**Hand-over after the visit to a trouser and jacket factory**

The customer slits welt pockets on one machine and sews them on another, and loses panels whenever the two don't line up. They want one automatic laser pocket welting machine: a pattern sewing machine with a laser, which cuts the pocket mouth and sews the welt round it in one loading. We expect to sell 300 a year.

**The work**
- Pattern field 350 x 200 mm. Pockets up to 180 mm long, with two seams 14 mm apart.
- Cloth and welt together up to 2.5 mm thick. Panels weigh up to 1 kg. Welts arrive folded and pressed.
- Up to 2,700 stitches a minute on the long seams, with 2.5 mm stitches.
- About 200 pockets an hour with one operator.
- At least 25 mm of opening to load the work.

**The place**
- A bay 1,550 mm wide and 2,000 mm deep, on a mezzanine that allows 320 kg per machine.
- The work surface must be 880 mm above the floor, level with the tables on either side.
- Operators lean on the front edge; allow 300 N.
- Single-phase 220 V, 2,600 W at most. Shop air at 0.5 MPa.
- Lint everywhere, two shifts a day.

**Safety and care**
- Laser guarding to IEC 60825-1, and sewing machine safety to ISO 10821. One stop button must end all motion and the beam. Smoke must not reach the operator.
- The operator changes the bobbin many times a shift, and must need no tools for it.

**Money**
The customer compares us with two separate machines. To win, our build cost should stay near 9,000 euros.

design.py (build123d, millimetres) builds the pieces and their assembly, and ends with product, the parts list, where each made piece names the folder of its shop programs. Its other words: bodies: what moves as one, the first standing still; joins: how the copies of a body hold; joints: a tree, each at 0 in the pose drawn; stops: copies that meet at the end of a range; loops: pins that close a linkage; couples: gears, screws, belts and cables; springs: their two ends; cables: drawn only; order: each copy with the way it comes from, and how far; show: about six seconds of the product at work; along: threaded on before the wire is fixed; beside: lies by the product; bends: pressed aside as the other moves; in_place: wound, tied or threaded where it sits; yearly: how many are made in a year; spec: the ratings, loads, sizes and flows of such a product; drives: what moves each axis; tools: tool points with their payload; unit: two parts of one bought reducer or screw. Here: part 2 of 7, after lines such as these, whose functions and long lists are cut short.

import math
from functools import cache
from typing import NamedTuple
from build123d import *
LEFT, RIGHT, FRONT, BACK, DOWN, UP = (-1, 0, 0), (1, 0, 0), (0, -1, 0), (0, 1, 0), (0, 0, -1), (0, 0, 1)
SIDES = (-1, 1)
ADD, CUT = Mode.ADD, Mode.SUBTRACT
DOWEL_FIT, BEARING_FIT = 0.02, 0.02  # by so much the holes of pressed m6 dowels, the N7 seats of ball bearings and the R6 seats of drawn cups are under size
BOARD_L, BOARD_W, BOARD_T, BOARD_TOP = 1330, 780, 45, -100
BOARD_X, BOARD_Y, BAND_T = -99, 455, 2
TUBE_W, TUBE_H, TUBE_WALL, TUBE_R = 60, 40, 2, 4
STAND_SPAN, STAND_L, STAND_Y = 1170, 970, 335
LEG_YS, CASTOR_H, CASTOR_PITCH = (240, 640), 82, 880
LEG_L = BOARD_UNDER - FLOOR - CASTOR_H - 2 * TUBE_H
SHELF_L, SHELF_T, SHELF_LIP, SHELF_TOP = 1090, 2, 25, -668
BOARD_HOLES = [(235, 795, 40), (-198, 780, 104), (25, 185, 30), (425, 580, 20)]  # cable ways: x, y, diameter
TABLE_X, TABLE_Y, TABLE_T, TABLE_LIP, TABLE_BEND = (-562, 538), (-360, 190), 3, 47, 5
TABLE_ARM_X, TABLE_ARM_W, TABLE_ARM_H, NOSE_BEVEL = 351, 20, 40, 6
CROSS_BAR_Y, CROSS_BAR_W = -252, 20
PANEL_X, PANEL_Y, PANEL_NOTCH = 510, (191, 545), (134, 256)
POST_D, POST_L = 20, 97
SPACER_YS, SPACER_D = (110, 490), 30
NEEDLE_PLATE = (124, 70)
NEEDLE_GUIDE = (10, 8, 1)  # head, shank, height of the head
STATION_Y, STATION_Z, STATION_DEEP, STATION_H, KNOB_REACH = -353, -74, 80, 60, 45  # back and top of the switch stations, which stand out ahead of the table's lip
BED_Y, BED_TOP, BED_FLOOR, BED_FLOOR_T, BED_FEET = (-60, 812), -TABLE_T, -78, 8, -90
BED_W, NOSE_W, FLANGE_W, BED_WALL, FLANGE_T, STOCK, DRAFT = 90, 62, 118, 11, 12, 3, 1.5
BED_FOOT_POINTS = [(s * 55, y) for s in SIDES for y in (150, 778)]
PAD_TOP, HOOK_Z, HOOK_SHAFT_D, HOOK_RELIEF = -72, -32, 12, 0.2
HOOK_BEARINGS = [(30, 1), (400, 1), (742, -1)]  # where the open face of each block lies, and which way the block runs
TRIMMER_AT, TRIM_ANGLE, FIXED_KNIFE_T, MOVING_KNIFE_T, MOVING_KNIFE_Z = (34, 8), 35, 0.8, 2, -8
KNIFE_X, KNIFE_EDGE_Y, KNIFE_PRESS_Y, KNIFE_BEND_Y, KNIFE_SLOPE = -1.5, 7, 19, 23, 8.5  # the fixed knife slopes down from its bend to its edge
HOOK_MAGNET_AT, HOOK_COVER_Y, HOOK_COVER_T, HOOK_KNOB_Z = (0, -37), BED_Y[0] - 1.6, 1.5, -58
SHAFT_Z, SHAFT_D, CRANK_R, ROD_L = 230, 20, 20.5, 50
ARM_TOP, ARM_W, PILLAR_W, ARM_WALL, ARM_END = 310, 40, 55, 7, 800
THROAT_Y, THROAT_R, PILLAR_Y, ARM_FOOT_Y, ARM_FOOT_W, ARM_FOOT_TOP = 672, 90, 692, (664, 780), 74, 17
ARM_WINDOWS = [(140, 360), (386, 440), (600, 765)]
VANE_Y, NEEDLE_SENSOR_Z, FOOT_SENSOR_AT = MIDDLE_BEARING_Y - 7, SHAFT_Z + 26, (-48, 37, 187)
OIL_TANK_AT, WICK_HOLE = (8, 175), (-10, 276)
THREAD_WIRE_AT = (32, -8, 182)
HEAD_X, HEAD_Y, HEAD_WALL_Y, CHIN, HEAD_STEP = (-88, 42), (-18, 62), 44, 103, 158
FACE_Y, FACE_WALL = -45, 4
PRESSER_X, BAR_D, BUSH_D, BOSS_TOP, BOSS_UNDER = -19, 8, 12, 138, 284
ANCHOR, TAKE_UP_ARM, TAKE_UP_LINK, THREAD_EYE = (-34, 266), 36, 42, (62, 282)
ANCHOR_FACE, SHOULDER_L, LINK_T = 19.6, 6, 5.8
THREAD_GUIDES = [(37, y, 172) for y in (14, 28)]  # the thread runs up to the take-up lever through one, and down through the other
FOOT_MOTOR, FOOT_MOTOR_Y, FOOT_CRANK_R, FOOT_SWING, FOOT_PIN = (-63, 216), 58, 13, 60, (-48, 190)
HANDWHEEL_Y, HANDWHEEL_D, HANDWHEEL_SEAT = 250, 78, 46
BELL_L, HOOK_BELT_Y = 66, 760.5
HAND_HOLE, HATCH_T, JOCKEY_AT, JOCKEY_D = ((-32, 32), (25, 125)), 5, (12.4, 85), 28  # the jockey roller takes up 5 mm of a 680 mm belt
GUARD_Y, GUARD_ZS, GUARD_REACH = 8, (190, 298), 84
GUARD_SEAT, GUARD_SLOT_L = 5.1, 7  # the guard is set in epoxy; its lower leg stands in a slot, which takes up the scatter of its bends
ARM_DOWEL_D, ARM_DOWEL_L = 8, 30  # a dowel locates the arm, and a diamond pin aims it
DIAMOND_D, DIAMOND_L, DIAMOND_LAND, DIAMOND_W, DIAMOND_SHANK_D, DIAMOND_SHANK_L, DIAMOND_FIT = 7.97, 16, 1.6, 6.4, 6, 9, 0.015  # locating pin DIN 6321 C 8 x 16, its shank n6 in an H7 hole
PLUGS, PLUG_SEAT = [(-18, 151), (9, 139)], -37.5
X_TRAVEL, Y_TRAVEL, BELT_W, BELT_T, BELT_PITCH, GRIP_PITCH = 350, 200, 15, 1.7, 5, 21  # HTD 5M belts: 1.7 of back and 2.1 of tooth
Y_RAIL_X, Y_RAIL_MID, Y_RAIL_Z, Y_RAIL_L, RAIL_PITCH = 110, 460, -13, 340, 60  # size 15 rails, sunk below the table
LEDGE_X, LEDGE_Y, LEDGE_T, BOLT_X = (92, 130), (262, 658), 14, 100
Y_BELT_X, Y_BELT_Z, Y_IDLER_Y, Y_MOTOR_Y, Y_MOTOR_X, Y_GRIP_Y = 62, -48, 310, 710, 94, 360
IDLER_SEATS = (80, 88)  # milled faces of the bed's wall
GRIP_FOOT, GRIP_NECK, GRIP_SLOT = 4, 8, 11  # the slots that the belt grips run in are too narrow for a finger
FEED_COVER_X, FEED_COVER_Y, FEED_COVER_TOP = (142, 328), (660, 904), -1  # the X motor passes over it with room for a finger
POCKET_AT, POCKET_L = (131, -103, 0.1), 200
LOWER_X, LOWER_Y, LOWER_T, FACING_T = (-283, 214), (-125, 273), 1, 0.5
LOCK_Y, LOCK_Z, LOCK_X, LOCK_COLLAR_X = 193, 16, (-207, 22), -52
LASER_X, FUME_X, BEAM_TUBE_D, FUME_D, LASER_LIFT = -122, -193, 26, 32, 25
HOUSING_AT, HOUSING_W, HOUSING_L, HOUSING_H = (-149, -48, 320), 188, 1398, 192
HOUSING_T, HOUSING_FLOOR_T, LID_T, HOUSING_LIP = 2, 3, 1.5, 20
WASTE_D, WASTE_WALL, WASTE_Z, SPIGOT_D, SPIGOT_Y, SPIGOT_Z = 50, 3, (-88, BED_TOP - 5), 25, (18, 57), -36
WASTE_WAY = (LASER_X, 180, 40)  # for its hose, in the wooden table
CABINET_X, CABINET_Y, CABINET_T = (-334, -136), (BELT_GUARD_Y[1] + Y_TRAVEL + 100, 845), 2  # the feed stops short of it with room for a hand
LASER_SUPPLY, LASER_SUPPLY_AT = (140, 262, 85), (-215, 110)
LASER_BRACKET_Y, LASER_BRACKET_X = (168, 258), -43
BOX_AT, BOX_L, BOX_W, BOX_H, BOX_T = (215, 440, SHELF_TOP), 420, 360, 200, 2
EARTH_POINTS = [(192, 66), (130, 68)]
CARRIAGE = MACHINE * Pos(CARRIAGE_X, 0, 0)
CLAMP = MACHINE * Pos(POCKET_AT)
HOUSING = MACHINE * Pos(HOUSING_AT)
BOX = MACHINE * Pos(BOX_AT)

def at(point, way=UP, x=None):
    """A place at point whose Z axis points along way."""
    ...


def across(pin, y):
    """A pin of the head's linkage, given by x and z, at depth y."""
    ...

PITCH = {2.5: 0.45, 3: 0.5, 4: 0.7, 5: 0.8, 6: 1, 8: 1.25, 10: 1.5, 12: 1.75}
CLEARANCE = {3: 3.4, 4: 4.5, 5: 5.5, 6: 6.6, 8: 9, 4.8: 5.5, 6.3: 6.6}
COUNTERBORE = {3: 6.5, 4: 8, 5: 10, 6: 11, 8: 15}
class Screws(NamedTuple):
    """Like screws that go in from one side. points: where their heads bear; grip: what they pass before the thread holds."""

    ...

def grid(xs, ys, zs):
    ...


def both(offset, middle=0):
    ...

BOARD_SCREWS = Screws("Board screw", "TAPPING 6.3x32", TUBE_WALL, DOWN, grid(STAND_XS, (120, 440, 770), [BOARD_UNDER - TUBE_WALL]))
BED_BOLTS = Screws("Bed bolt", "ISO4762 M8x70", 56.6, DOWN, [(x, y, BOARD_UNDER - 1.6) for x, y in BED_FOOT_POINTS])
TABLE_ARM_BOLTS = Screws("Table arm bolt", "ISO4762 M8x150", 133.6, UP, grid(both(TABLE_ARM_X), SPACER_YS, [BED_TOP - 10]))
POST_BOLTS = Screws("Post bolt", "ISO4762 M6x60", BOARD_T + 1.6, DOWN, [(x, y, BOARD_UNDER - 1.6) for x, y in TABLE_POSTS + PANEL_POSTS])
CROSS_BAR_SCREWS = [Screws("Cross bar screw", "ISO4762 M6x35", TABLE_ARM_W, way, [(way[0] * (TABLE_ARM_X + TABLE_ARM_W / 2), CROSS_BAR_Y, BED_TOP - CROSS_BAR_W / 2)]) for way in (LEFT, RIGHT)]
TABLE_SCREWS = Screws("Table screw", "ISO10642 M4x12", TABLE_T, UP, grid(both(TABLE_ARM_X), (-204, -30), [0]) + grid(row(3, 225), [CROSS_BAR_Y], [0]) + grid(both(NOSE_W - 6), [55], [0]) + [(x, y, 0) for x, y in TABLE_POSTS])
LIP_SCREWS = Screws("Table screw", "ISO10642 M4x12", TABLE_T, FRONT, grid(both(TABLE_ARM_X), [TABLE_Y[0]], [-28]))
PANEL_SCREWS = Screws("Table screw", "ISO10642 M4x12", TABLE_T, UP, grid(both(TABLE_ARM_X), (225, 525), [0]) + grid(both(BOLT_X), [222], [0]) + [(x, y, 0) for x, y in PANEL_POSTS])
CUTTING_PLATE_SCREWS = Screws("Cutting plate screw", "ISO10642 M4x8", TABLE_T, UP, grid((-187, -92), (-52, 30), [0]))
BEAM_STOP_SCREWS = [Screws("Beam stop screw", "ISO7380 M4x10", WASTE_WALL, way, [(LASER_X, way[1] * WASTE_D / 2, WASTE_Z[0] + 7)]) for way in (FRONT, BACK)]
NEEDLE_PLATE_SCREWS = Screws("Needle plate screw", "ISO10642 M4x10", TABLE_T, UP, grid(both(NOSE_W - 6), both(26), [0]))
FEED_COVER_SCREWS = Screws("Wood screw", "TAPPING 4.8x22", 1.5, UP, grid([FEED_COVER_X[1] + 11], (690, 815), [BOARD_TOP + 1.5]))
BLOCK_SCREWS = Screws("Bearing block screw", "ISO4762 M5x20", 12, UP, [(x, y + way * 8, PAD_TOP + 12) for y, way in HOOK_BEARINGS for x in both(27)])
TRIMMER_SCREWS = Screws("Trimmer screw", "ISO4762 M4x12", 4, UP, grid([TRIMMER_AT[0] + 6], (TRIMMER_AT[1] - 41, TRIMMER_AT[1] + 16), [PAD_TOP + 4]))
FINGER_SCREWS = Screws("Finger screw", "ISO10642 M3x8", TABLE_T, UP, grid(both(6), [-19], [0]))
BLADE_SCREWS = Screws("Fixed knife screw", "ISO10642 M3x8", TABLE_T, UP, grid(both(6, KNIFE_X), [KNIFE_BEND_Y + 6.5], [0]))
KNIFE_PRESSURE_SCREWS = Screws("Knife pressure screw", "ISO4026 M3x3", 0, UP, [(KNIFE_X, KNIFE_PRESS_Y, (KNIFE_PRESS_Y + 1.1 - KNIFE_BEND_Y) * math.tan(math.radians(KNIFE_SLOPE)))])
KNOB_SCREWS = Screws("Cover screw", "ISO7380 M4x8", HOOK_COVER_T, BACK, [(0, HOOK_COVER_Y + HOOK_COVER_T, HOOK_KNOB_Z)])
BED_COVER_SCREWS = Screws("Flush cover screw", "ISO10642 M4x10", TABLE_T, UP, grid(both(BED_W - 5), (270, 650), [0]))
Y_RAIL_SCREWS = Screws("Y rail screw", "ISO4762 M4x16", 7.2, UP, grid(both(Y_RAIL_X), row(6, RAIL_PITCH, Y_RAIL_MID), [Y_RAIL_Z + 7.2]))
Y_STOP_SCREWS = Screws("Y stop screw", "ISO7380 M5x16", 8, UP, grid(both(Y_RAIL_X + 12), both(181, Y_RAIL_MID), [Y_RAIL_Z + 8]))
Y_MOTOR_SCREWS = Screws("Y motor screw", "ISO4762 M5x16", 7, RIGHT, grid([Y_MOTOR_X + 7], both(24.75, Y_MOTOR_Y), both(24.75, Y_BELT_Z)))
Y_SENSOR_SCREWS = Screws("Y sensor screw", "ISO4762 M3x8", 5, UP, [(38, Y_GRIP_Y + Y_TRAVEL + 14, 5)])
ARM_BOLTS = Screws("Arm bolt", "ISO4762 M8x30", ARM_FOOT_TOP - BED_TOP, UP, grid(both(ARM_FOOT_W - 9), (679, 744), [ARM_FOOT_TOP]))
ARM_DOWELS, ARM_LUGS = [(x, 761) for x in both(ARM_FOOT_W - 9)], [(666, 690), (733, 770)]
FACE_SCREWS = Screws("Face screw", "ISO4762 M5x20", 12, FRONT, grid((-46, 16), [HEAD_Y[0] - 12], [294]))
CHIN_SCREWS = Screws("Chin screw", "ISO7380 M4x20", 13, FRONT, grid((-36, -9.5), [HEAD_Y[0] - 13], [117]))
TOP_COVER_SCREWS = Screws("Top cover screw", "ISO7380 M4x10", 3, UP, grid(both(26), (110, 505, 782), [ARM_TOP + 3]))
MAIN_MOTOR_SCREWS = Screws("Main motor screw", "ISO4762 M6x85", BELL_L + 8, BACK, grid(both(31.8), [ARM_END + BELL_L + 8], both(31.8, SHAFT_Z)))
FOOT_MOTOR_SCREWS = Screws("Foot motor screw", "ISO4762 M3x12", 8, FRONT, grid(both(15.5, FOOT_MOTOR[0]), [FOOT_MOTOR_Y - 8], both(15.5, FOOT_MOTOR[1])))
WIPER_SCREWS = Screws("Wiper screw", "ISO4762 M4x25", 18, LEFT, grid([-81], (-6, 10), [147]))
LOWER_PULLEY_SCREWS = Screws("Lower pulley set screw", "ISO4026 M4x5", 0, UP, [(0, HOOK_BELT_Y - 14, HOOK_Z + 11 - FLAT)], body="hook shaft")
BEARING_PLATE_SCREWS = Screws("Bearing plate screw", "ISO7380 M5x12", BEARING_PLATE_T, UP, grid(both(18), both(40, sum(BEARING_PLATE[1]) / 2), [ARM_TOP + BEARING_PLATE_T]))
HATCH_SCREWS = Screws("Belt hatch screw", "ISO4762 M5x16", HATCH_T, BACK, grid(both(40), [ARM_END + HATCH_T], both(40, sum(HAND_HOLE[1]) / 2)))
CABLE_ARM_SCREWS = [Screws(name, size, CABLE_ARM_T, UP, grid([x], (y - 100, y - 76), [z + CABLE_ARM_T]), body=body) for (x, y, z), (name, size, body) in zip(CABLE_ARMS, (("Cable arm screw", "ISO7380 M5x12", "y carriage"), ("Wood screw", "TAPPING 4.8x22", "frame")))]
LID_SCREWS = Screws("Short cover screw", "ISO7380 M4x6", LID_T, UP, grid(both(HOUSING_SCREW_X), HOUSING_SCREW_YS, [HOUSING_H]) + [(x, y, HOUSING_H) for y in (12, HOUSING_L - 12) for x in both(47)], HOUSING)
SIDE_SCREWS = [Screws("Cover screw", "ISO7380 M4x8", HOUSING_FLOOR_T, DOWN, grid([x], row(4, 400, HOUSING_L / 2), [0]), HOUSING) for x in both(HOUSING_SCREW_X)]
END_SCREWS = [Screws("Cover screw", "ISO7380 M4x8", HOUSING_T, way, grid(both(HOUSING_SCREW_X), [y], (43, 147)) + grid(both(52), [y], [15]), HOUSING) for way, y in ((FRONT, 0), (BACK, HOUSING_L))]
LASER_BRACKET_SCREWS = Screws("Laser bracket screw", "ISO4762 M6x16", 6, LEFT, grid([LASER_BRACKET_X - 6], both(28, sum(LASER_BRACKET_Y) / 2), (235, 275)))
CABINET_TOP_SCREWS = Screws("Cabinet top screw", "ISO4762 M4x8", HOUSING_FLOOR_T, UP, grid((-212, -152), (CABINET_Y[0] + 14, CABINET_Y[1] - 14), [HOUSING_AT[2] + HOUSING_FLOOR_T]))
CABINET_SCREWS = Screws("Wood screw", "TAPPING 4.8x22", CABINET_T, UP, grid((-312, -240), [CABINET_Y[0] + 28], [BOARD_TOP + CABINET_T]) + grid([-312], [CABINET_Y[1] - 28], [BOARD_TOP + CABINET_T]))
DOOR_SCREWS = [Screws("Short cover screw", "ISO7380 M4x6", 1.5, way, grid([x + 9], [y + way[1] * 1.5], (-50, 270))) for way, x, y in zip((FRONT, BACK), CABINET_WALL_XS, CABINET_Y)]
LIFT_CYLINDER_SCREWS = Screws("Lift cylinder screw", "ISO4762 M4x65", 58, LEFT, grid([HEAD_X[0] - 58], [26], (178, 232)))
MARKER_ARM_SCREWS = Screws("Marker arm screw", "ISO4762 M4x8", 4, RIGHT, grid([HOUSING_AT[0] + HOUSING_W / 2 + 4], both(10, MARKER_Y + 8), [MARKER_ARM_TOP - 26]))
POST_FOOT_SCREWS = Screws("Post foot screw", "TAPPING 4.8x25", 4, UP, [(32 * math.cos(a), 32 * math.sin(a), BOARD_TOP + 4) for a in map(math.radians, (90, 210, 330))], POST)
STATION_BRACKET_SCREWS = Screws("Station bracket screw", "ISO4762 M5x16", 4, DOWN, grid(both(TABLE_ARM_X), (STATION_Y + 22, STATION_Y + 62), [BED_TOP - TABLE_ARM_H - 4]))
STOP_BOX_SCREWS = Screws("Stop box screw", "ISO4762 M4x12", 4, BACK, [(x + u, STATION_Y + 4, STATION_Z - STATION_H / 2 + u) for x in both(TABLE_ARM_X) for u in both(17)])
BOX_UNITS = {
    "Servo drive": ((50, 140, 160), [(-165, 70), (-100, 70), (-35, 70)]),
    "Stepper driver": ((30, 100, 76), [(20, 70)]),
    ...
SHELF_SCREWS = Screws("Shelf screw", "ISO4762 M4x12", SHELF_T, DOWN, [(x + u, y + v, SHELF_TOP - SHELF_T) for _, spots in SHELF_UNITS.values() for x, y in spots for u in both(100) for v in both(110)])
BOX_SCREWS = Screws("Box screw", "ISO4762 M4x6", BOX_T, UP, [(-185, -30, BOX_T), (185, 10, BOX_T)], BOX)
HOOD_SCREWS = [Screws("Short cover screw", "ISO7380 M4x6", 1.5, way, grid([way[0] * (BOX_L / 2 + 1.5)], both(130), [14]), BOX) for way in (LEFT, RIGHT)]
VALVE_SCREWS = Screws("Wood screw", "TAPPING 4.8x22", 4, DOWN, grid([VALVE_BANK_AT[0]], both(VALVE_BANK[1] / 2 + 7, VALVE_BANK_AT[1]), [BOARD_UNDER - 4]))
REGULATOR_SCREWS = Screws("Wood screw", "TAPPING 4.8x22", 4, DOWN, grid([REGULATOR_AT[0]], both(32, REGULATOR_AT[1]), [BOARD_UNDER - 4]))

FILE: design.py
# Thin sheet takes no thread. Its screws hold in self-clinching nuts: the sheet, its thickness, and the screws
CLINCHED = {
    "Shelf": (SHELF_T, [BOX_SCREWS]),
    "Box chassis": (BOX_T, HOOD_SCREWS),
    "Cabinet": (CABINET_T, [CABINET_TOP_SCREWS, *DOOR_SCREWS]),
    "Housing floor": (HOUSING_FLOOR_T, [s.some(4, 6) for s in END_SCREWS]),
    "Left side": (HOUSING_T, [LID_SCREWS.some(0, 4), SIDE_SCREWS[0], *[s.some(0, 2) for s in END_SCREWS]]),
    "Right side": (HOUSING_T, [LID_SCREWS.some(4, 8), SIDE_SCREWS[1], *[s.some(2, 4) for s in END_SCREWS], MARKER_ARM_SCREWS]),
    "Front panel": (HOUSING_T, [LID_SCREWS.some(8, 10)]),
    "Rear panel": (HOUSING_T, [LID_SCREWS.some(10, 12)]),
}
# Flush-headed self-clinching studs, by their sheet; each set has the name of its lock nuts
STUD, UNIT_TABS = "STUD M4x12", [(x, y + v, 0) for (_, deep, _), spots in BOX_UNITS.values() for x, y in spots for v in both(deep / 2 + 7)]
# The coat is masked under every earth lug, and on the flanges of the laser housing, so that their screws bond its sides and its front
EARTH_STUDS = {
    "Cabinet": Screws("Earth nut", STUD, CABINET_T + 0.8, RIGHT, [(CABINET_X[1], 812, 200)]),
    "Housing floor": Screws("Earth nut", STUD, HOUSING_FLOOR_T + 0.8, DOWN, [(30, 920, 0)], HOUSING),
    "Rear panel": Screws("Earth nut", STUD, HOUSING_T + 0.8, BACK, [(55, HOUSING_L, 160)], HOUSING),
    "Lid": Screws("Earth nut", STUD, LID_T + 0.8, UP, [(55, 1240, HOUSING_H)], HOUSING),
}
STUDS = {sheet: [studs] for sheet, studs in EARTH_STUDS.items()} | {
    "Lower plate": [Screws("Lower plate nut", STUD, LOWER_T + 4, DOWN, grid((-95, -45, 62), [150], [POCKET_AT[2] + FACING_T]), CARRIAGE, "x carriage"), Screws("Lower plate nut", STUD, LOWER_T + 4, DOWN, grid([LOCK_X[0] + 10], both(12, LOCK_Y), [FACING_T]), CLAMP, "x carriage")],
    "Cabinet": [Screws("Unit nut", STUD, CABINET_T + 4, FRONT, grid([LASER_SUPPLY_AT[0]], [CABINET_Y[0]], both(LASER_SUPPLY[1] / 2 + 7, LASER_SUPPLY_AT[1]))), EARTH_STUDS["Cabinet"]],
    "Box chassis": [Screws("Unit nut", STUD, BOX_T + 4, DOWN, UNIT_TABS, BOX), Screws("Earth nut", STUD, BOX_T + 0.8, BACK, [across(p, BOX_W / 2) for p in EARTH_POINTS], BOX)],
}


# ---------------------------------------------------------------- Features that many pieces share
def outline(corners, plane=Plane.XY):
    """A sketch through corners (u, v), or (u, v, radius) where one is rounded."""
    with BuildSketch(plane) as sketch:
        Polygon(*[c[:2] for c in corners], align=None)
        for u, v, *radius in corners:
            if radius and radius[0]:
                fillet(sketch.vertices().sort_by_distance((u, v, 0))[0], radius[0])
    return sketch.sketch


def rectangle(us, vs, radius=0):
    return [(us[0], vs[0], radius), (us[1], vs[0], radius), (us[1], vs[1], radius), (us[0], vs[1], radius)]


def mirrored(corners):
    """The whole outline, from its half at positive u."""
    return corners + [(-u, *rest) for u, *rest in reversed(corners)]


def plane_at(way, level):
    """The sketch plane square to an axis: y and z across X, x and z across Y, x and y across Z."""
    return Plane.YZ.offset(level) if way[0] else Plane.XZ.offset(-level) if way[1] else Plane.XY.offset(level)


def prism(way, span, corners, mode=ADD):
    """Extrudes an outline along the axis RIGHT, BACK or UP, from one level to the other."""
    extrude(outline(corners, plane_at(way, span[0])), span[1] - span[0], dir=way, mode=mode)


def drafted(way, span, corners, draft=DRAFT, edge=0, mode=ADD):
    """Extrudes an outline from the parting with draft, and rounds its far edge."""
    face = outline(corners, plane_at(way, span[0])).face()
    reach = Vector(way) * (span[1] - span[0])
    lump = Solid.extrude_taper(face if face.normal_at().dot(reach) > 0 else -face, reach, draft)
    far = lump.faces().sort_by(Axis((0, 0, 0), reach))[-1]
    add(lump.fillet(edge, far.edges()) if edge else lump, mode=mode)


def block(xs, ys, zs, mode=ADD, radius=0):
    prism(UP, zs, rectangle(xs, ys, radius), mode)


def rods(points, way, d, length, mode=ADD):
    with Locations(*[at(p, way) for p in points]):
        Cylinder(d / 2, length, align=(Align.CENTER, Align.CENTER, Align.MIN), mode=mode)


def rod(point, way, d, length, mode=ADD):
    rods([point], way, d, length, mode)


def holes(points, way, d, depth):
    rods(points, way, d, depth, CUT)


def slot(way, span, a, b, width, mode=CUT):
    """A slot with round ends about a and b."""
    with BuildSketch(plane_at(way, span[0])) as sketch:
        with Locations(((a[0] + b[0]) / 2, (a[1] + b[1]) / 2)):
            SlotCenterToCenter(math.dist(a, b), width, rotation=math.degrees(math.atan2(b[1] - a[1], b[0] - a[0])))
    extrude(sketch.sketch, span[1] - span[0], dir=way, mode=mode)


def turned(profile, places=(Location(),), mode=ADD):
    """Revolves corners (radius, z) about Z, at each of the places."""
    lump = Solid.revolve(outline(profile, Plane.XZ).face(), 360, Axis.Z)
    with Locations(*places):
        add(lump, mode=mode)


def stepped(steps, start=0, lead=0.4):
    """The profile of a solid shaft from (diameter, length) steps, with a lead-in at both ends."""
    corners, z = [], start
    for d, length in steps:
        corners += [(d / 2, z), (d / 2, z + length)]
        z += length
    first, last = corners[0][0], corners[-1][0]
    return [(0, start), (first - lead, start), (first, start + lead), *corners[1:-1], (last, z - lead), (last - lead, z), (0, z)]


def sleeve(outer, inner, span, lead=0.4):
    """The profile of a bush with its four edges broken."""
    (a, b), r, s = span, outer / 2, inner / 2
    return [(s + lead, a), (r - lead, a), (r, a + lead), (r, b - lead), (r - lead, b), (s + lead, b), (s, b - lead), (s, a + lead)]


def strip(points, t, r):
    """The section of sheet bent along points, which are on its left face; t lies to the right."""
    ways = [(Vector(*b) - Vector(*a)).normalized() for a, b in zip(points, points[1:])]
    near, far = [], []
    for p, before, after in zip(points, [ways[0], *ways], [*ways, ways[-1]]):
        turn, mitre = before.cross(after).Z, (before + after) * (t / (1 + before.dot(after)))
        near.append((*p, 0 if abs(turn) < 1e-6 else r if turn > 0 else r + t))
        far.append((p[0] + mitre.Y, p[1] - mitre.X, 0 if abs(turn) < 1e-6 else r + t if turn > 0 else r))
    return near + far[::-1]


def flange(edge, out, rise, height, t, r, foot=0):
    """Bends a flange toward rise on the edge of a flat. edge: its two ends on the outer face; height: over that face; foot: a lip turned outward."""
    start, along = Vector(edge[0]), Vector(edge[1]) - Vector(edge[0])
    path = [(-1, t), (r, t), (r, height)] + ([(r + t + foot, height)] if foot else [])
    plane = Plane(start, x_dir=out, z_dir=Vector(out).cross(Vector(rise)))
    extrude(outline(strip(path, t, r), plane), along.length, dir=along.normalized())


def tapped(places, d, depth, pitch=None):
    """Blind tapped holes down from the places: the thread, and the tap drill beyond it."""
    pitch = pitch or PITCH[d]
    core = round(d - pitch + 0.01, 1) / 2
    floor = depth + 2 * pitch
    turned([(0, 0), (d / 2, 0), (d / 2, -depth), (core, -depth), (core, -floor), (0, -floor - core * 0.6)], places, CUT)


def tap(screws, frame=None, through=0):
    """The tapped holes for these screws in a piece that lies at frame: through so much, or blind."""
    mouths = [seat * Pos(0, 0, -screws.grip) for seat in screws.seats(frame or screws.unit)]
    if through:
        turned(rectangle((0, screws.d / 2), (-through, 0)), mouths, CUT)
    else:
        tapped(mouths, screws.d, math.ceil(screws.length - screws.grip + 1.5 * PITCH[screws.d]))


def clear(screws, frame=None, sunk=0):
    """The clearance holes for these screws, countersunk if they are, or counterbored by sunk."""
    r, head = CLEARANCE[screws.d] / 2, 1.12 * screws.d
    mouth = [(r, r - head), (head, 0), (0, 0)] if screws.standard == "ISO10642" else [(r, 0), (0, 0)]
    if sunk:
        mouth = [(r, 0), (COUNTERBORE[screws.d] / 2, 0), (COUNTERBORE[screws.d] / 2, sunk), (0, sunk)]
    turned([(0, -screws.grip), (r, -screws.grip), *mouth], screws.seats(frame or screws.unit), CUT)


def set_screw_holes(screws, frame=None, outside=6):
    """Radial tapped holes, from outside the piece into its bore."""
    turned(rectangle((0, screws.d / 2), (-screws.length - 1.5, outside)), screws.seats(frame or screws.unit), CUT)


def flats(shaft, *sets):
    """Sunk flats on a shaft, under the tips of these screws."""
    with Locations(*[seat * Pos(0, 0, -screws.length) for screws in sets for seat in screws.seats(place(shaft))]):
        Box(10, 10, 2, align=(Align.CENTER, Align.CENTER, Align.MIN), mode=CUT)


def clinch_holes(sheet):
    """The holes for the self-clinching nuts and studs of a sheet."""
    for fasteners, profile in ((CLINCH_NUTS, rectangle((0, 2.7), (-3, 0))), (CLINCH_STUDS, rectangle((0, 2), (0, 3)))):
        if seats := [place(sheet).inverse() * seat for host, seat in fasteners if host == sheet]:
            turned(profile, seats, CUT)


def pilot_holes(screws, frame):
    """Pilot holes in wood."""
    turned(rectangle((0, round(0.35 * screws.d, 1)), (-screws.length - 3, -screws.grip)), screws.seats(frame), CUT)


def place(name, copy=1):
    return PLACES[name][copy - 1]


# ---------------------------------------------------------------- Stand and tables
def stand_tube(way, length):
    prism(way, both(length / 2), rectangle(both(TUBE_W / 2), both(TUBE_H / 2), TUBE_R))
    prism(way, both(length / 2), rectangle(both(TUBE_W / 2 - TUBE_WALL), both(TUBE_H / 2 - TUBE_WALL), TUBE_R - TUBE_WALL), CUT)


@cache
def make_top_rail():
    with BuildPart() as rail:
        stand_tube(BACK, STAND_L)
        clear(BOARD_SCREWS, place("Top rail"))
        turned(rectangle((0, 7), (0, TUBE_H)), BOARD_SCREWS.seats(place("Top rail")), CUT)  # lets screw and driver through the lower wall
    return rail.part


@cache
def make_foot_rail():
    with BuildPart() as rail:
        stand_tube(BACK, STAND_L)
        holes(grid([0], both(CASTOR_PITCH / 2), [TUBE_H / 2]), DOWN, 13, TUBE_H)
        holes(grid([0], both(CASTOR_PITCH / 2), [TUBE_H / 2]), DOWN, 20, TUBE_WALL)
    return rail.part


@cache
def make_castor_sleeve():  # keeps the castor's nut from crushing the rail
    with BuildPart() as part:
        turned(sleeve(20, 13, (TUBE_WALL, TUBE_H)))
    return part.part


@cache
def make_leg():
    with BuildPart() as leg:
        stand_tube(UP, LEG_L)
        rod((0, TUBE_H / 2, 0), FRONT, 5, TUBE_WALL, CUT)  # vent for welding
    return leg.part


@cache
def make_cross_tube():
    with BuildPart() as tube:
        stand_tube(RIGHT, STAND_SPAN - TUBE_W)
        rod((0, 0, -TUBE_H / 2), UP, 5, TUBE_WALL, CUT)  # vent for welding
    return tube.part


@cache
def make_shelf():
    half = (LEG_YS[1] - LEG_YS[0] + TUBE_H) / 2 + 2
    with BuildPart() as shelf:
        prism(RIGHT, both(SHELF_L / 2), strip([(half, -SHELF_LIP), (half, -SHELF_T), (-half, -SHELF_T), (-half, -SHELF_LIP)], SHELF_T, SHELF_T))
        clear(SHELF_SCREWS, place("Shelf"))
        clinch_holes("Shelf")
    return shelf.part


@cache
def make_table_board():
    frame = place("Table board")
    with BuildPart() as board:
        block(both(BOARD_L / 2), both(BOARD_W / 2), (-BOARD_T, 0))
        for x, y, d in (*BOARD_HOLES, WASTE_WAY):
            rod((x - BOARD_X, y - BOARD_Y, 0), DOWN, d, BOARD_T, CUT)
        for bolts in (BED_BOLTS, TABLE_ARM_BOLTS, POST_BOLTS):
            clear(bolts, frame)
        for screws in (BOARD_SCREWS, FEED_COVER_SCREWS, CABINET_SCREWS, POST_FOOT_SCREWS, VALVE_SCREWS, REGULATOR_SCREWS, CABLE_ARM_SCREWS[1]):
            pilot_holes(screws, frame)
    return board.part


@cache
def make_long_band():
    with BuildPart() as band:
        Box(BOARD_L + 2 * BAND_T, BAND_T, BOARD_T)
    return band.part


@cache
def make_short_band():
    with BuildPart() as band:
        Box(BAND_T, BOARD_W, BOARD_T)
    return band.part


@cache
def make_work_table():
    with BuildPart() as table:
        prism(RIGHT, TABLE_X, strip([(TABLE_Y[0], -TABLE_LIP), (TABLE_Y[0], 0), (TABLE_Y[1], 0)], TABLE_T, TABLE_BEND))
        fillet(table.edges().filter_by(Axis.Y).group_by(Axis.Z)[0], 15)
        fillet(table.edges().filter_by(Axis.Z).group_by(Axis.Y)[-1], 8)
        block(both(NEEDLE_PLATE[0] / 2 + 0.3), both(NEEDLE_PLATE[1] / 2 + 0.3), (-TABLE_T, 0), CUT, 3.3)
        rod((LASER_X, 0, 0), DOWN, 16, TABLE_T, CUT)  # lets the beam and the waste through
        for screws in (TABLE_SCREWS, LIP_SCREWS, CUTTING_PLATE_SCREWS):
            clear(screws)
    return table.part


@cache
def make_right_panel():
    (front, rear), (notch_x, notch_y) = PANEL_Y, PANEL_NOTCH
    with BuildPart() as panel:
        prism(UP, (-TABLE_T, 0), [(0.5, front), (PANEL_X, front, 3), (PANEL_X, rear, 10), (notch_x, rear, 3), (notch_x, notch_y, 3), (0.5, notch_y)])
        clear(PANEL_SCREWS)
    return panel.part


@cache
def make_left_panel():
    with BuildPart() as panel:
        add(make_right_panel())
        mirror(about=Plane.YZ, mode=Mode.REPLACE)
    return panel.part


@cache
def make_table_arm():
    nose, frame = TABLE_Y[0] + TABLE_T, place("Table arm")
    with BuildPart() as arm:
        prism(RIGHT, both(TABLE_ARM_W / 2), [(nose, -TABLE_ARM_H), (PANEL_Y[1] - 5, -TABLE_ARM_H), (PANEL_Y[1] - 5, 0), (nose + NOSE_BEVEL, 0), (nose, -NOSE_BEVEL)])
        clear(TABLE_ARM_BOLTS, frame, sunk=10)
        clear(CROSS_BAR_SCREWS[0], frame)
        for screws in (TABLE_SCREWS, LIP_SCREWS, PANEL_SCREWS, STATION_BRACKET_SCREWS):
            tap(screws, frame)
    return arm.part


@cache
def make_cross_bar():
    with BuildPart() as bar:
        Box(2 * TABLE_ARM_X - TABLE_ARM_W, CROSS_BAR_W, CROSS_BAR_W)
        for screws in (TABLE_SCREWS, *CROSS_BAR_SCREWS):
            tap(screws, place("Cross bar"))
    return bar.part


@cache
def make_arm_spacer():
    with BuildPart() as spacer:
        turned(sleeve(SPACER_D, 9, (0, BED_TOP - TABLE_ARM_H - BOARD_TOP), 0.5))
    return spacer.part


@cache
def make_bed_pad():  # solid, so that the bed stays level with the tables
    with BuildPart() as pad:
        turned(sleeve(36, 9, (0, BED_FEET - BOARD_TOP), 0.5))
    return pad.part


@cache
def make_station_bracket():
    top, frame = BED_TOP - TABLE_ARM_H, place("Station bracket")
    with BuildPart() as bracket:
        prism(RIGHT, both(25), strip([(STATION_Y, STATION_Z - STATION_H), (STATION_Y, top), (STATION_Y + 72, top)], 4, 4))
        clear(STATION_BRACKET_SCREWS, frame)
        clear(STOP_BOX_SCREWS, frame)
    return bracket.part


@cache
def make_post():  # carries the tables, and the mirror shelf
    with BuildPart() as post:
        turned(stepped([(POST_D, POST_L)], lead=0.5))
        tapped([at((0, 0, POST_L))], 4, 11)
        tapped([at((0, 0, 0), DOWN)], 6, 16)
    return post.part


@cache
def make_cutting_plate():  # beam, smoke and scraps pass through it into the waste pipe
    with BuildPart() as plate:
        block((-198, -81), (-63, 41), (WASTE_Z[1], BED_TOP), radius=8)
        with Locations((LASER_X, 0, BED_TOP)):
            Hole(3)
            with PolarLocations(9, 6):
                Hole(2.5)
        tap(CUTTING_PLATE_SCREWS, through=5)
    return plate.part


@cache
def make_waste_pipe():  # shut by the beam stop, and drawn empty by the fume filter
    with BuildPart() as pipe:
        turned(rectangle((WASTE_D / 2 - WASTE_WALL, WASTE_D / 2), WASTE_Z))
        rod((0, 0, SPIGOT_Z), BACK, SPIGOT_D, WASTE_D, CUT)
        rod((0, -WASTE_D / 2, BEAM_STOP_SCREWS[0].points[0][2]), BACK, CLEARANCE[4], WASTE_D, CUT)
    return pipe.part


@cache
def make_waste_spigot():
    with BuildPart() as spigot:
        turned(rectangle((SPIGOT_D / 2 - 2, SPIGOT_D / 2), SPIGOT_Y))
    return spigot.part


@cache
def make_beam_stop():  # its black cone takes the beam, and throws what it reflects down onto the pipe's wall
    r, plug = WASTE_D / 2, WASTE_D / 2 - WASTE_WALL - 0.2
    with BuildPart() as stop:
        turned([(0, -10), (r - 0.5, -10), (r, -9.5), (r, 0), (plug, 0), (plug, 13), (0.5, 45), (0, 45)])
        for screws in BEAM_STOP_SCREWS:
            tap(screws, place("Beam stop"))
    return stop.part


@cache
def make_feed_cover():
    (left, right), (front, rear), t = FEED_COVER_X, FEED_COVER_Y, 1.5
    height, top = FEED_COVER_TOP - BOARD_TOP, FEED_COVER_TOP
    with BuildPart() as cover:
        block((left, right - 2 * t), (front + 2 * t, rear - 2 * t), (top - t, top))
        flange([(right - 2 * t, y, top) for y in (front + 2 * t, rear - 2 * t)], RIGHT, DOWN, height, t, t, foot=20)
        for y, out in ((front + 2 * t, FRONT), (rear - 2 * t, BACK)):
            flange([(x, y, top) for x in (left, right - 2 * t)], out, DOWN, height, t, t)
        clear(FEED_COVER_SCREWS)
    return cover.part


# ---------------------------------------------------------------- Bed and hook
def bed_plan(inset, front, rear, radius):
    return mirrored([(NOSE_W - inset, front, radius), (NOSE_W - inset, 75 + inset / 2, 20), (BED_W - inset, 120 + inset / 2, 20), (BED_W - inset, rear, radius)])


@cache
def bed_outside():
    """The outside of the bed as cast, parted at its top, with stock on rim and feet."""
    top = BED_TOP + STOCK
    with BuildPart() as bed:
        drafted(UP, (top, BED_FLOOR - BED_FLOOR_T), bed_plan(0, BED_Y[0], BED_Y[1] - 10, 12), 1, edge=6)
        drafted(UP, (top, BED_TOP - FLANGE_T), rectangle(both(FLANGE_W), (135, BED_Y[1]), 12), 2, edge=3)
        drafted(UP, (top, Y_RAIL_Z - LEDGE_T), rectangle(both(LEDGE_X[1] + 1), (LEDGE_Y[0] - 10, LEDGE_Y[1] + 8), 8), 2, edge=3)  # carries the Y rails
        drafted(UP, (top, BED_FLOOR - 7), rectangle((BED_W - 8, Y_MOTOR_X + 4), both(38, Y_MOTOR_Y), 3), 1)  # seat of the Y motor
        turned([(0, BED_FEET - STOCK), (14, BED_FEET - STOCK), (15, BED_FLOOR - 4), (0, BED_FLOOR - 4)], [Pos(x, y, 0) for x, y in BED_FOOT_POINTS])
    return bed.part


TROUGH = bed_plan(BED_WALL, BED_Y[0] - 30, BED_Y[1] - 10 - BED_WALL, 10)


@cache
def bed_core():
    """The trough of the bed, open at top and front, less the pads and bosses on its floor."""
    pad = PAD_TOP + STOCK
    with BuildPart() as core:
        drafted(UP, (BED_TOP + STOCK, BED_FLOOR), TROUGH, edge=4)
        prism(RIGHT, both(20), [(BED_Y[0] - 3, BED_FLOOR), (BED_Y[0] - 3, BED_FLOOR - 3), (BED_Y[0] + 9, BED_FLOOR)])  # ramp for the magnet of the hook cover
        for y, way in HOOK_BEARINGS:
            drafted(UP, (BED_FLOOR - 1, pad), rectangle(both(38), both(12, y + way * 8), 5), 3, mode=CUT)
        drafted(UP, (BED_FLOOR - 1, pad), rectangle((TRIMMER_AT[0] - 14, NOSE_W), (-42, 34), 5), 3, mode=CUT)
        for x, y in BED_FOOT_POINTS:
            drafted(UP, (BED_FLOOR - 1, pad), rectangle(sorted((x - math.copysign(14, x), math.copysign(BED_W, x))), (y - 14, y + 22), 8), 3, mode=CUT)
        for side in SIDES:
            for lug in ARM_LUGS:
                block(sorted((side * (PILLAR_W + 1), side * BED_W)), lug, (BED_TOP - FLANGE_T, BED_TOP + STOCK), CUT, 6)  # the arm stands on them
    return core.part


# Outlines of what the mill takes off the bed's pads, ledges and walls
BED_PADS = [rectangle(both(42), both(16, y + way * 8), 8) for y, way in HOOK_BEARINGS] + [rectangle((TRIMMER_AT[0] - 19, TRIMMER_AT[0] + 14), (-52, 42), 8)]
BED_LEDGES = [rectangle(sorted((side * LEDGE_X[0], side * (LEDGE_X[1] + 14))), LEDGE_Y, 8) for side in SIDES]
Y_MOTOR_SEAT = rectangle((Y_MOTOR_Y - 43, Y_MOTOR_Y + 50), (BED_FEET - 20, Y_BELT_Z + 31), 8)
IDLER_POCKET = rectangle((IDLER_SEATS[0] - 24, IDLER_SEATS[0]), both(24, Y_IDLER_Y), 8)
IDLER_SLOTS = [(rectangle(both(width / 2 + 5, Y_IDLER_Y), both(width / 2, Y_BELT_Z), radius), (floor, BED_W + 5)) for width, radius, floor in ((24, 10, IDLER_SEATS[1]), (8.5, 4, BED_W - 15))]  # they tension the belt


@cache
def make_bed():
    with BuildPart() as bed:
        add(bed_outside())
        add(bed_core(), mode=CUT)
        block(both(2 * FLANGE_W), (BED_Y[0] - 10, BED_Y[1] + 10), (BED_TOP, 10), CUT)
        block(both(2 * FLANGE_W), (BED_Y[0] - 10, BED_Y[1] + 10), (BED_FEET - 10, BED_FEET), CUT)
        for pad in BED_PADS:
            prism(UP, (PAD_TOP, 0), pad, CUT)
        for ledge in BED_LEDGES:
            prism(UP, (Y_RAIL_Z, 0), ledge, CUT)
        prism(RIGHT, (Y_MOTOR_X, Y_MOTOR_X + 20), Y_MOTOR_SEAT, CUT)
        rod((Y_MOTOR_X, Y_MOTOR_Y, Y_BELT_Z), LEFT, 50, 18, CUT)  # pilot of a 60 mm servo flange
        prism(UP, (Y_BELT_Z - 20, 0), IDLER_POCKET, CUT)
        for corners, span in IDLER_SLOTS:
            prism(RIGHT, span, corners, CUT)
        holes([(*BOARD_HOLES[2][:2], BED_FLOOR)], DOWN, 16, 10)  # cable way
        for (x, y), d in zip(ARM_DOWELS, (ARM_DOWEL_D - DOWEL_FIT, DIAMOND_SHANK_D)):
            holes([(x, y, BED_TOP)], DOWN, d, FLANGE_T + 1)
        for screws in (Y_RAIL_SCREWS, Y_STOP_SCREWS, ARM_BOLTS, PANEL_SCREWS):
            tap(screws, through=LEDGE_T + 1)
        for screws in (BED_COVER_SCREWS, NEEDLE_PLATE_SCREWS, TABLE_SCREWS):
            tap(screws)
        for screws in (BLOCK_SCREWS, TRIMMER_SCREWS, Y_MOTOR_SCREWS):
            tap(screws, through=18)
        tap(BED_BOLTS, through=24)
    return bed.part


@cache
def make_bed_cover():
    with BuildPart() as cover:
        block(both(BED_W + 1.5), (PANEL_NOTCH[1] + 2, ARM_FOOT_Y[0] - 3), (BED_TOP, 0), radius=3)
        block(both(GRIP_SLOT / 2, Y_BELT_X), (Y_GRIP_Y - 16, Y_GRIP_Y + Y_TRAVEL + 16), (BED_TOP, 0), CUT, 3)
        rod((18, Y_GRIP_Y + Y_TRAVEL, 0), DOWN, 9, TABLE_T, CUT)  # for the sensor's lead
        clear(BED_COVER_SCREWS)
        tap(Y_SENSOR_SCREWS, through=TABLE_T)
    return cover.part


@cache
def make_bearing_block():  # seat for a 6001 bearing
    foot = PAD_TOP - HOOK_Z
    with BuildPart() as support:
        prism(BACK, (0, 16), mirrored([(34, foot), (34, foot + 12), (20, foot + 12, 3.5), (20, 20, 12)]))
        bearing_seat((0, 0, 0), BACK, 28 - BEARING_FIT, 8, 24, 16)
        clear(BLOCK_SCREWS, place("Bearing block"))
    return support.part


@cache
def make_hook_cover():  # its cheeks slide over the rounded nose of the bed; it is pulled off its magnet to change the bobbin
    t, front = HOOK_COVER_T, HOOK_COVER_Y
    xs, zs = both(NOSE_W + 0.8 - t), (BED_FLOOR + 4 + 2 * t, BED_TOP - 3)
    with BuildPart() as cover:
        block(xs, (front, front + t), zs)
        flange([(x, front, zs[0]) for x in both(14)], DOWN, BACK, 40, t, t)
        for x, out in zip(xs, (LEFT, RIGHT)):
            flange([(x, front, z) for z in zs], out, BACK, 35, t, t)
        clear(KNOB_SCREWS)
    return cover.part


@cache
def make_hook_shaft():  # relieved between its bearing seats; the hook is timed on its round nose
    (front, _), (middle, _), (rear, _) = HOOK_BEARINGS
    d, relieved = HOOK_SHAFT_D, HOOK_SHAFT_D - HOOK_RELIEF
    with BuildPart() as shaft:
        turned(stepped([(8, 14), (d, 10), (relieved, middle - front - 12), (d, 12), (relieved, rear - middle - 20), (d, HOOK_BELT_Y - rear + 21)], start=-14))
        flats("Hook shaft", LOWER_PULLEY_SCREWS)
    return shaft.part


@cache
def make_needle_plate():
    head, shank, sunk = NEEDLE_GUIDE
    with BuildPart() as plate:
        block(both(NEEDLE_PLATE[0] / 2), both(NEEDLE_PLATE[1] / 2), (-TABLE_T, 0), radius=3)
        CounterBoreHole(shank / 2, head / 2, sunk)
        for screws in (NEEDLE_PLATE_SCREWS, FINGER_SCREWS, BLADE_SCREWS):
            clear(screws)
        set_screw_holes(KNIFE_PRESSURE_SCREWS)
    return plate.part


@cache
def make_needle_guide():  # hardened and polished; it carries the cloth round the needle, and is pressed out when it is nicked
    head, shank, sunk = NEEDLE_GUIDE
    with BuildPart() as guide:
        turned(stepped([(shank + 0.03, TABLE_T + 1.5 - sunk), (head - 0.1, sunk)], start=-TABLE_T - 1.5, lead=0.2))
        CounterSinkHole(1, 1.3, counter_sink_angle=90)
    return guide.part


@cache
def make_hook_finger():  # keeps the basket of the hook from turning; its polished nose leaves the thread 0.7 in the 3 mm notch
    with BuildPart() as finger:
        prism(UP, (-17, -TABLE_T), mirrored([(1.15, -1.5, 1.1), (1.15, -14, 2.5), (11, -14), (11, -24)]))
        block(both(12), (-14, 0), (-9, 0), CUT)  # the moving knife passes over its nose
        tap(FINGER_SCREWS)
    return finger.part


KNIFE_BEVEL, KNIFE_FLATS, BARB_Y, BARB_LEAD = 30, 6, (7.2, 10), 15
KNIFE_EDGE_Z = -TABLE_T - FIXED_KNIFE_T - (KNIFE_BEND_Y - KNIFE_EDGE_Y) * math.tan(math.radians(KNIFE_SLOPE))
BARB_TIP = MOVING_KNIFE_T - (BARB_Y[1] - BARB_Y[0]) * math.tan(math.radians(BARB_LEAD))


@cache
def make_fixed_knife():  # a leaf whose edge lies 0.2 below the top of the moving knife, and so presses on it; a screw sets how hard
    under, bend, end = -TABLE_T - FIXED_KNIFE_T, KNIFE_BEND_Y, NEEDLE_PLATE[1] / 2 - 1
    with BuildPart() as knife:
        prism(RIGHT, both(10.5, KNIFE_X), strip([(end, under), (bend, under), (KNIFE_EDGE_Y, KNIFE_EDGE_Z)], FIXED_KNIFE_T, 4))
        for side in SIDES:
            block(sorted((KNIFE_X + side * 4.5, KNIFE_X + side * 15)), (0, bend + 2), (MOVING_KNIFE_Z, 0), CUT, 1)
        prism(RIGHT, both(5, KNIFE_X), [(KNIFE_EDGE_Y, KNIFE_EDGE_Z), (KNIFE_EDGE_Y + 2 / math.tan(math.radians(KNIFE_BEVEL)), KNIFE_EDGE_Z + 2), (KNIFE_EDGE_Y - 1, KNIFE_EDGE_Z + 2)], CUT)
        holes(BLADE_SCREWS.points, DOWN, CLEARANCE[3], 5)
    return knife.part


@cache
def make_moving_knife():  # its barb slips past the threads, and on the driven way back lifts the fixed knife and draws them under it
    with BuildPart() as knife:
        prism(UP, (0, MOVING_KNIFE_T), [(7, -7, 6), (7, 7, 6), (-8, 7, 20), (-32.5, 5.5, 0.6), (-38.5, 10, 0.4), (-32, -2, 3), (-8, -7, 20)])
        with BuildSketch() as hole:
            Circle(4.1)
            Rectangle(10, KNIFE_FLATS + 0.1, mode=Mode.INTERSECT)
        extrude(hole.sketch, MOVING_KNIFE_T, mode=CUT)
        prism(RIGHT, (-40, -30), [(BARB_Y[0], MOVING_KNIFE_T), (BARB_Y[1], BARB_TIP), (BARB_Y[1], MOVING_KNIFE_T)], CUT)  # lead-in
    return knife.part


# ---------------------------------------------------------------- Arm and head
def head_outline(inset=0, top=ARM_TOP, left=HEAD_X[0], radius=8):
    """The head seen from the front; its underside falls a little toward the parting, as draft."""
    right, k = HEAD_X[1] - inset, 0.42 * inset
    return [(left + inset, top - inset, radius), (left + inset, HEAD_STEP + inset + 1, radius / 2), (-63 + inset, HEAD_STEP + inset, 4), (-63 + inset, 124 + k, radius),
            (-42 + k, CHIN + inset + 1, radius), (0, CHIN + inset), (14 - k, CHIN + inset + 0.4, radius), (35 - inset, 152 + k / 2, 60), (right, 230, 200), (right, top - inset, radius)]

@cache
def arm_outside():
    """The outside of the arm as cast, parted at x = 0, with stock on top, ends, foot and pads."""
    top, rear, sole = ARM_TOP + STOCK + 1, ARM_END + STOCK + 1, BED_TOP - STOCK - 2
    face, back = HEAD_Y[0] - STOCK - 1, HEAD_Y[1] + 1
    beam = [(HEAD_Y[1] - 20, top), (HEAD_Y[1] - 20, 180), (THROAT_Y, 164, THROAT_R), (THROAT_Y, 2), (ARM_END - 40, 2), (ARM_END - 40, top)]
    pillar = [(PILLAR_Y, sole), (rear, sole), (rear, top + 1, 14), (PILLAR_Y - 130, top + 1, 14), (PILLAR_Y - 75, 190, 40), (PILLAR_Y, 170, 50)]
    with BuildPart() as head:
        prism(BACK, (face, back), [*head_outline(0, top - 2, HEAD_X[0] - 2.5)[:-1], (HEAD_X[1], top - 0.5, 8), (0, top + 0.6)])
        prism(UP, (0, 2 * top), [(0, face), (50, face + 1.2), (50, back - 1.2, 16), (0, back), (-91, back - 2.2, 6), (-91, face + 2.2)], Mode.INTERSECT)
    with BuildPart() as arm:
        for side in SIDES:
            drafted(RIGHT, (0, side * ARM_W), beam, edge=11)
            drafted(RIGHT, (0, side * PILLAR_W), pillar, edge=9)
            drafted(RIGHT, (0, side * ARM_FOOT_W), rectangle(ARM_FOOT_Y, (sole, ARM_FOOT_TOP + 4), 4), 1)
        add(head.part)
        drafted(RIGHT, (4 - ARM_W, LASER_BRACKET_X - STOCK), rectangle(LASER_BRACKET_Y, (218, 292), 10), 5)
        turned([(0, 0), (20, 0), (18, 13), (0, 13)], [at((ARM_W - 4, HANDWHEEL_Y, SHAFT_Z), RIGHT)])
    return arm.part


@cache
def head_core():
    """The room for crank, bars and links, open to the front."""
    with BuildPart() as core:
        prism(BACK, (HEAD_Y[0] - 60, HEAD_WALL_Y + 2), [(-82, 303, 6), (-82, 166, 6), (-56, 166, 5), (-56, BOSS_TOP, 6), (23, BOSS_TOP, 6), (29, 156, 40), (36, 230, 150), (36, 303, 6)])
        block((-58, 25), (HEAD_Y[0] - 61, 9.5), (BOSS_UNDER, ARM_TOP), CUT)  # holds the upper bush and the cover's screws
        turned([(0, 0), (8, 0), (10, 30), (0, 30)], [at(across(ANCHOR, 17), BACK)], CUT)  # boss for the take-up link
        turned([(0, 0), (27, 0), (29, 6), (0, 6)], [at((0, HEAD_WALL_Y - 3, SHAFT_Z), BACK)], CUT)  # boss round the front bearing
    return core.part


@cache
def arm_core():
    """The room in beam and pillar, with its prints through the top and the foot."""
    inner, rear = ARM_W - ARM_WALL, ARM_END - 16
    with BuildPart() as core:
        prism(RIGHT, both(inner), [(HEAD_Y[1], ARM_TOP - 8, 8), (HEAD_Y[1], 187, 8), (PILLAR_Y + 30, 171), (PILLAR_Y + 30, ARM_TOP - 8)])
        fillet(core.faces().filter_by(Axis.X).edges().filter_by_position(Axis.Y, 0, PILLAR_Y), 6)
        prism(RIGHT, both(PILLAR_W - ARM_WALL - 1), [(PILLAR_Y + 9, -50), (rear, -50), (rear, ARM_TOP - 8, 8), (PILLAR_Y - 108, ARM_TOP - 8, 8), (PILLAR_Y - 66, 199, 30), (PILLAR_Y + 9, 178, 50)])
        for window in ARM_WINDOWS:
            block(both(31), window, (ARM_TOP - 12, ARM_TOP + 45), radius=12)
        rod((inner - 2, HANDWHEEL_Y, SHAFT_Z), RIGHT, 34, 5, CUT)
    return core.part


def bearing_seat(mouth, way, d, depth, through, length):
    turned([(0, 0), (d / 2 + 0.5, 0), (d / 2, 0.5), (d / 2, depth), (through / 2, depth), (through / 2, length), (0, length)], [at(mouth, way)], CUT)


TAKE_UP_SLOT, BOLT_SEAT = rectangle((17, 25), (203, 297), 3), rectangle((ARM_FOOT_Y[0] - 12, ARM_FOOT_Y[1] + 12), (ARM_FOOT_TOP, ARM_FOOT_TOP + 20), 8)
GUARD_SLOT = rectangle(both(GUARD_SEAT / 2, GUARD_Y), both(GUARD_SLOT_L / 2, GUARD_ZS[0]), 2.4)
FOOT_MOTOR_POCKET = rectangle(both(18.6, FOOT_MOTOR[0]), both(26, FOOT_MOTOR[1]), 6.5)
DRAINS, CLAMPING_HOLES = grid([0], (160, 620), [ARM_TOP]), [(0, 330, 205), (0, 330, 280), (0, 745, 70), (0, 745, 280)]
TENSIONER_AT, THREAD_CLAMP_AT, ARM_SIDE = (ARM_W, 100, 240), (ARM_W, 100, 282), 400


@cache
def make_arm():
    wide, tall = both(ARM_SIDE), both(ARM_SIDE)
    with BuildPart() as arm:
        add(arm_outside())
        add([head_core(), arm_core()], mode=CUT)
        # Machined faces: foot, top, front, rear, left side of the head, bracket pad and handwheel boss
        block(wide, (-100, 900), (-50, BED_TOP), CUT)
        block(wide, (-100, 900), (ARM_TOP, ARM_SIDE), CUT)
        block(wide, (-100, HEAD_Y[0]), tall, CUT)
        block(wide, (ARM_END, 900), tall, CUT)
        block((-ARM_SIDE, HEAD_X[0]), (-100, 100), tall, CUT)
        block((-ARM_SIDE, LASER_BRACKET_X), both(55, sum(LASER_BRACKET_Y) / 2), tall, CUT)
        block((HANDWHEEL_SEAT, ARM_SIDE), both(30, HANDWHEEL_Y), tall, CUT)
        block((-ARM_SIDE, -ARM_W - 1), (FOOT_MOTOR_Y, HEAD_Y[1] + 10), tall, CUT)  # seat of the foot motor
        # Main shaft: a 6004 bearing at each end
        rod((0, HEAD_WALL_Y, SHAFT_Z), FRONT, 60, 10, CUT)
        bearing_seat((0, HEAD_WALL_Y, SHAFT_Z), BACK, 42 - BEARING_FIT, 12, 36, 20)
        bearing_seat((0, ARM_END, SHAFT_Z), FRONT, 42 - BEARING_FIT, 14, 36, 18)
        prism(BACK, (ARM_END - 17, ARM_END), rectangle(*HAND_HOLE, 10), CUT)  # lets a hand reach the hook belt
        rod(across(WICK_HOLE, HEAD_WALL_Y), BACK, 6.6, 20, CUT)
        # Bars
        holes(grid((0, PRESSER_X), [0], [CHIN - 1]), UP, BUSH_D, BOSS_TOP - CHIN + 2)
        rod((0, 0, ARM_TOP), DOWN, BUSH_D, ARM_TOP - BOSS_UNDER, CUT)
        rod((PRESSER_X, 0, ARM_TOP), DOWN, 14, ARM_TOP - BOSS_UNDER, CUT)  # M14 x 1 for the adjuster
        rod((GUIDE_PIN_X, 0, BOSS_TOP), DOWN, 6 - DOWEL_FIT / 2, 40, CUT)  # no tighter, in grey iron
        # Take-up
        rod(across(ANCHOR, ANCHOR_FACE), FRONT, 20, 5, CUT)
        tapped([at(across(ANCHOR, ANCHOR_FACE), FRONT)], 5, 10)
        prism(RIGHT, (26, 50), TAKE_UP_SLOT, CUT)
        rod((50, GUARD_Y, GUARD_ZS[1]), LEFT, GUARD_SEAT, 21, CUT)
        prism(RIGHT, (29, 50), GUARD_SLOT, CUT)
        holes([(x + 3, y, z) for x, y, z in THREAD_GUIDES], LEFT, 4, 12)
        rod((HEAD_X[1], *THREAD_WIRE_AT[1:]), LEFT, 2.05, 13, CUT)
        # Foot motor: NEMA 17
        rod(across(FOOT_MOTOR, FOOT_MOTOR_Y), FRONT, 22.5, 14, CUT)
        prism(BACK, (HEAD_WALL_Y, FOOT_MOTOR_Y - 8), FOOT_MOTOR_POCKET, CUT)
        clear(FOOT_MOTOR_SCREWS)
        rod((HEAD_X[0], 38, FOOT_MOTOR[1]), RIGHT, 7, 8, CUT)  # lets a key reach the foot crank
        rod(FOOT_SENSOR_AT, BACK, 4.1, 30, CUT)
        # Handwheel, tensioner and thread clamp
        rod((HANDWHEEL_SEAT, HANDWHEEL_Y, SHAFT_Z), LEFT, 16, 16, CUT)
        holes([TENSIONER_AT, THREAD_CLAMP_AT], LEFT, 6, ARM_WALL + 1)
        # Fastening
        for side in SIDES:
            prism(RIGHT, (side * (PILLAR_W + 2), side * ARM_SIDE), BOLT_SEAT, CUT)
        clear(ARM_BOLTS)
        holes(DRAINS, DOWN, 6.6, SHAFT_Z)
        holes([(PILLAR_W, y, z) for _, y, z in CLAMPING_HOLES], LEFT, 6.6, 2 * PILLAR_W)
        holes([(x, y, BED_TOP) for x, y in ARM_DOWELS], UP, ARM_DOWEL_D, 26)
        for screws in (FACE_SCREWS, CHIN_SCREWS):
            tap(screws)
        for screws, wall in ((TOP_COVER_SCREWS, 10), (BEARING_PLATE_SCREWS, 10), (MAIN_MOTOR_SCREWS, 18), (HATCH_SCREWS, 18), (LASER_BRACKET_SCREWS, 12), (LIFT_CYLINDER_SCREWS, 8), (WIPER_SCREWS, 9)):
            tap(screws, through=wall)
    return arm.part


GUIDE_PIN_X = -36
# The face cover's shield, seen from the front; the rim is the outline of the head
FACE_FRONT = [(-62, 303, 6), (-62, 205, 60), (-55, 172, 10), (-52, 128, 8), (-37, 110, 6), (0, 109), (10, 109.4, 6), (27, 160, 60), (31, 230, 200), (31, 303, 6)]


def face_skin(inset, rim):
    """The face cover's shell from its rim forward: a rounded shield that leans back at brow and chin."""
    front = FACE_Y + inset
    shield = [(u + inset * (1 if u < -20 else -1 if u else 0), v + inset * (1 if v < 130 else -1 if v > 300 else 0), *r) for u, v, *r in FACE_FRONT]
    with BuildPart() as skin:
        loft([outline(head_outline(inset), plane_at(BACK, rim)), outline(head_outline(inset + 0.5), plane_at(BACK, HEAD_Y[0] - 9 + inset / 2)), outline(shield, plane_at(BACK, front))], ruled=True)
        prism(RIGHT, both(100), [(front - 1, 276), (front, 276), (front + 7, 320), (front - 1, 320)], CUT)
        prism(RIGHT, both(100), [(front - 1, 171), (front, 171), (front + 14, 95), (front - 1, 95)], CUT)
    return skin.part


FACE_RIM = HEAD_Y[0] + 2


def face_room():
    """The hollow of the face cover, less the bosses of its screws and plugs."""
    with BuildPart() as room:
        add(face_skin(FACE_WALL + 1, FACE_RIM + 0.5))
        for x, _, z in FACE_SCREWS.points + CHIN_SCREWS.points:
            turned([(0, 0), (9, 0), (10.5, 30), (0, 30)], [at((x, FACE_RIM + 1, z + (3 if z > SHAFT_Z else -4)), FRONT)], CUT)
        turned([(0, 0), (9, 0), (11, 14), (0, 14)], [at(across(plug, PLUG_SEAT + 5), FRONT) for plug in PLUGS], CUT)
    return room.part
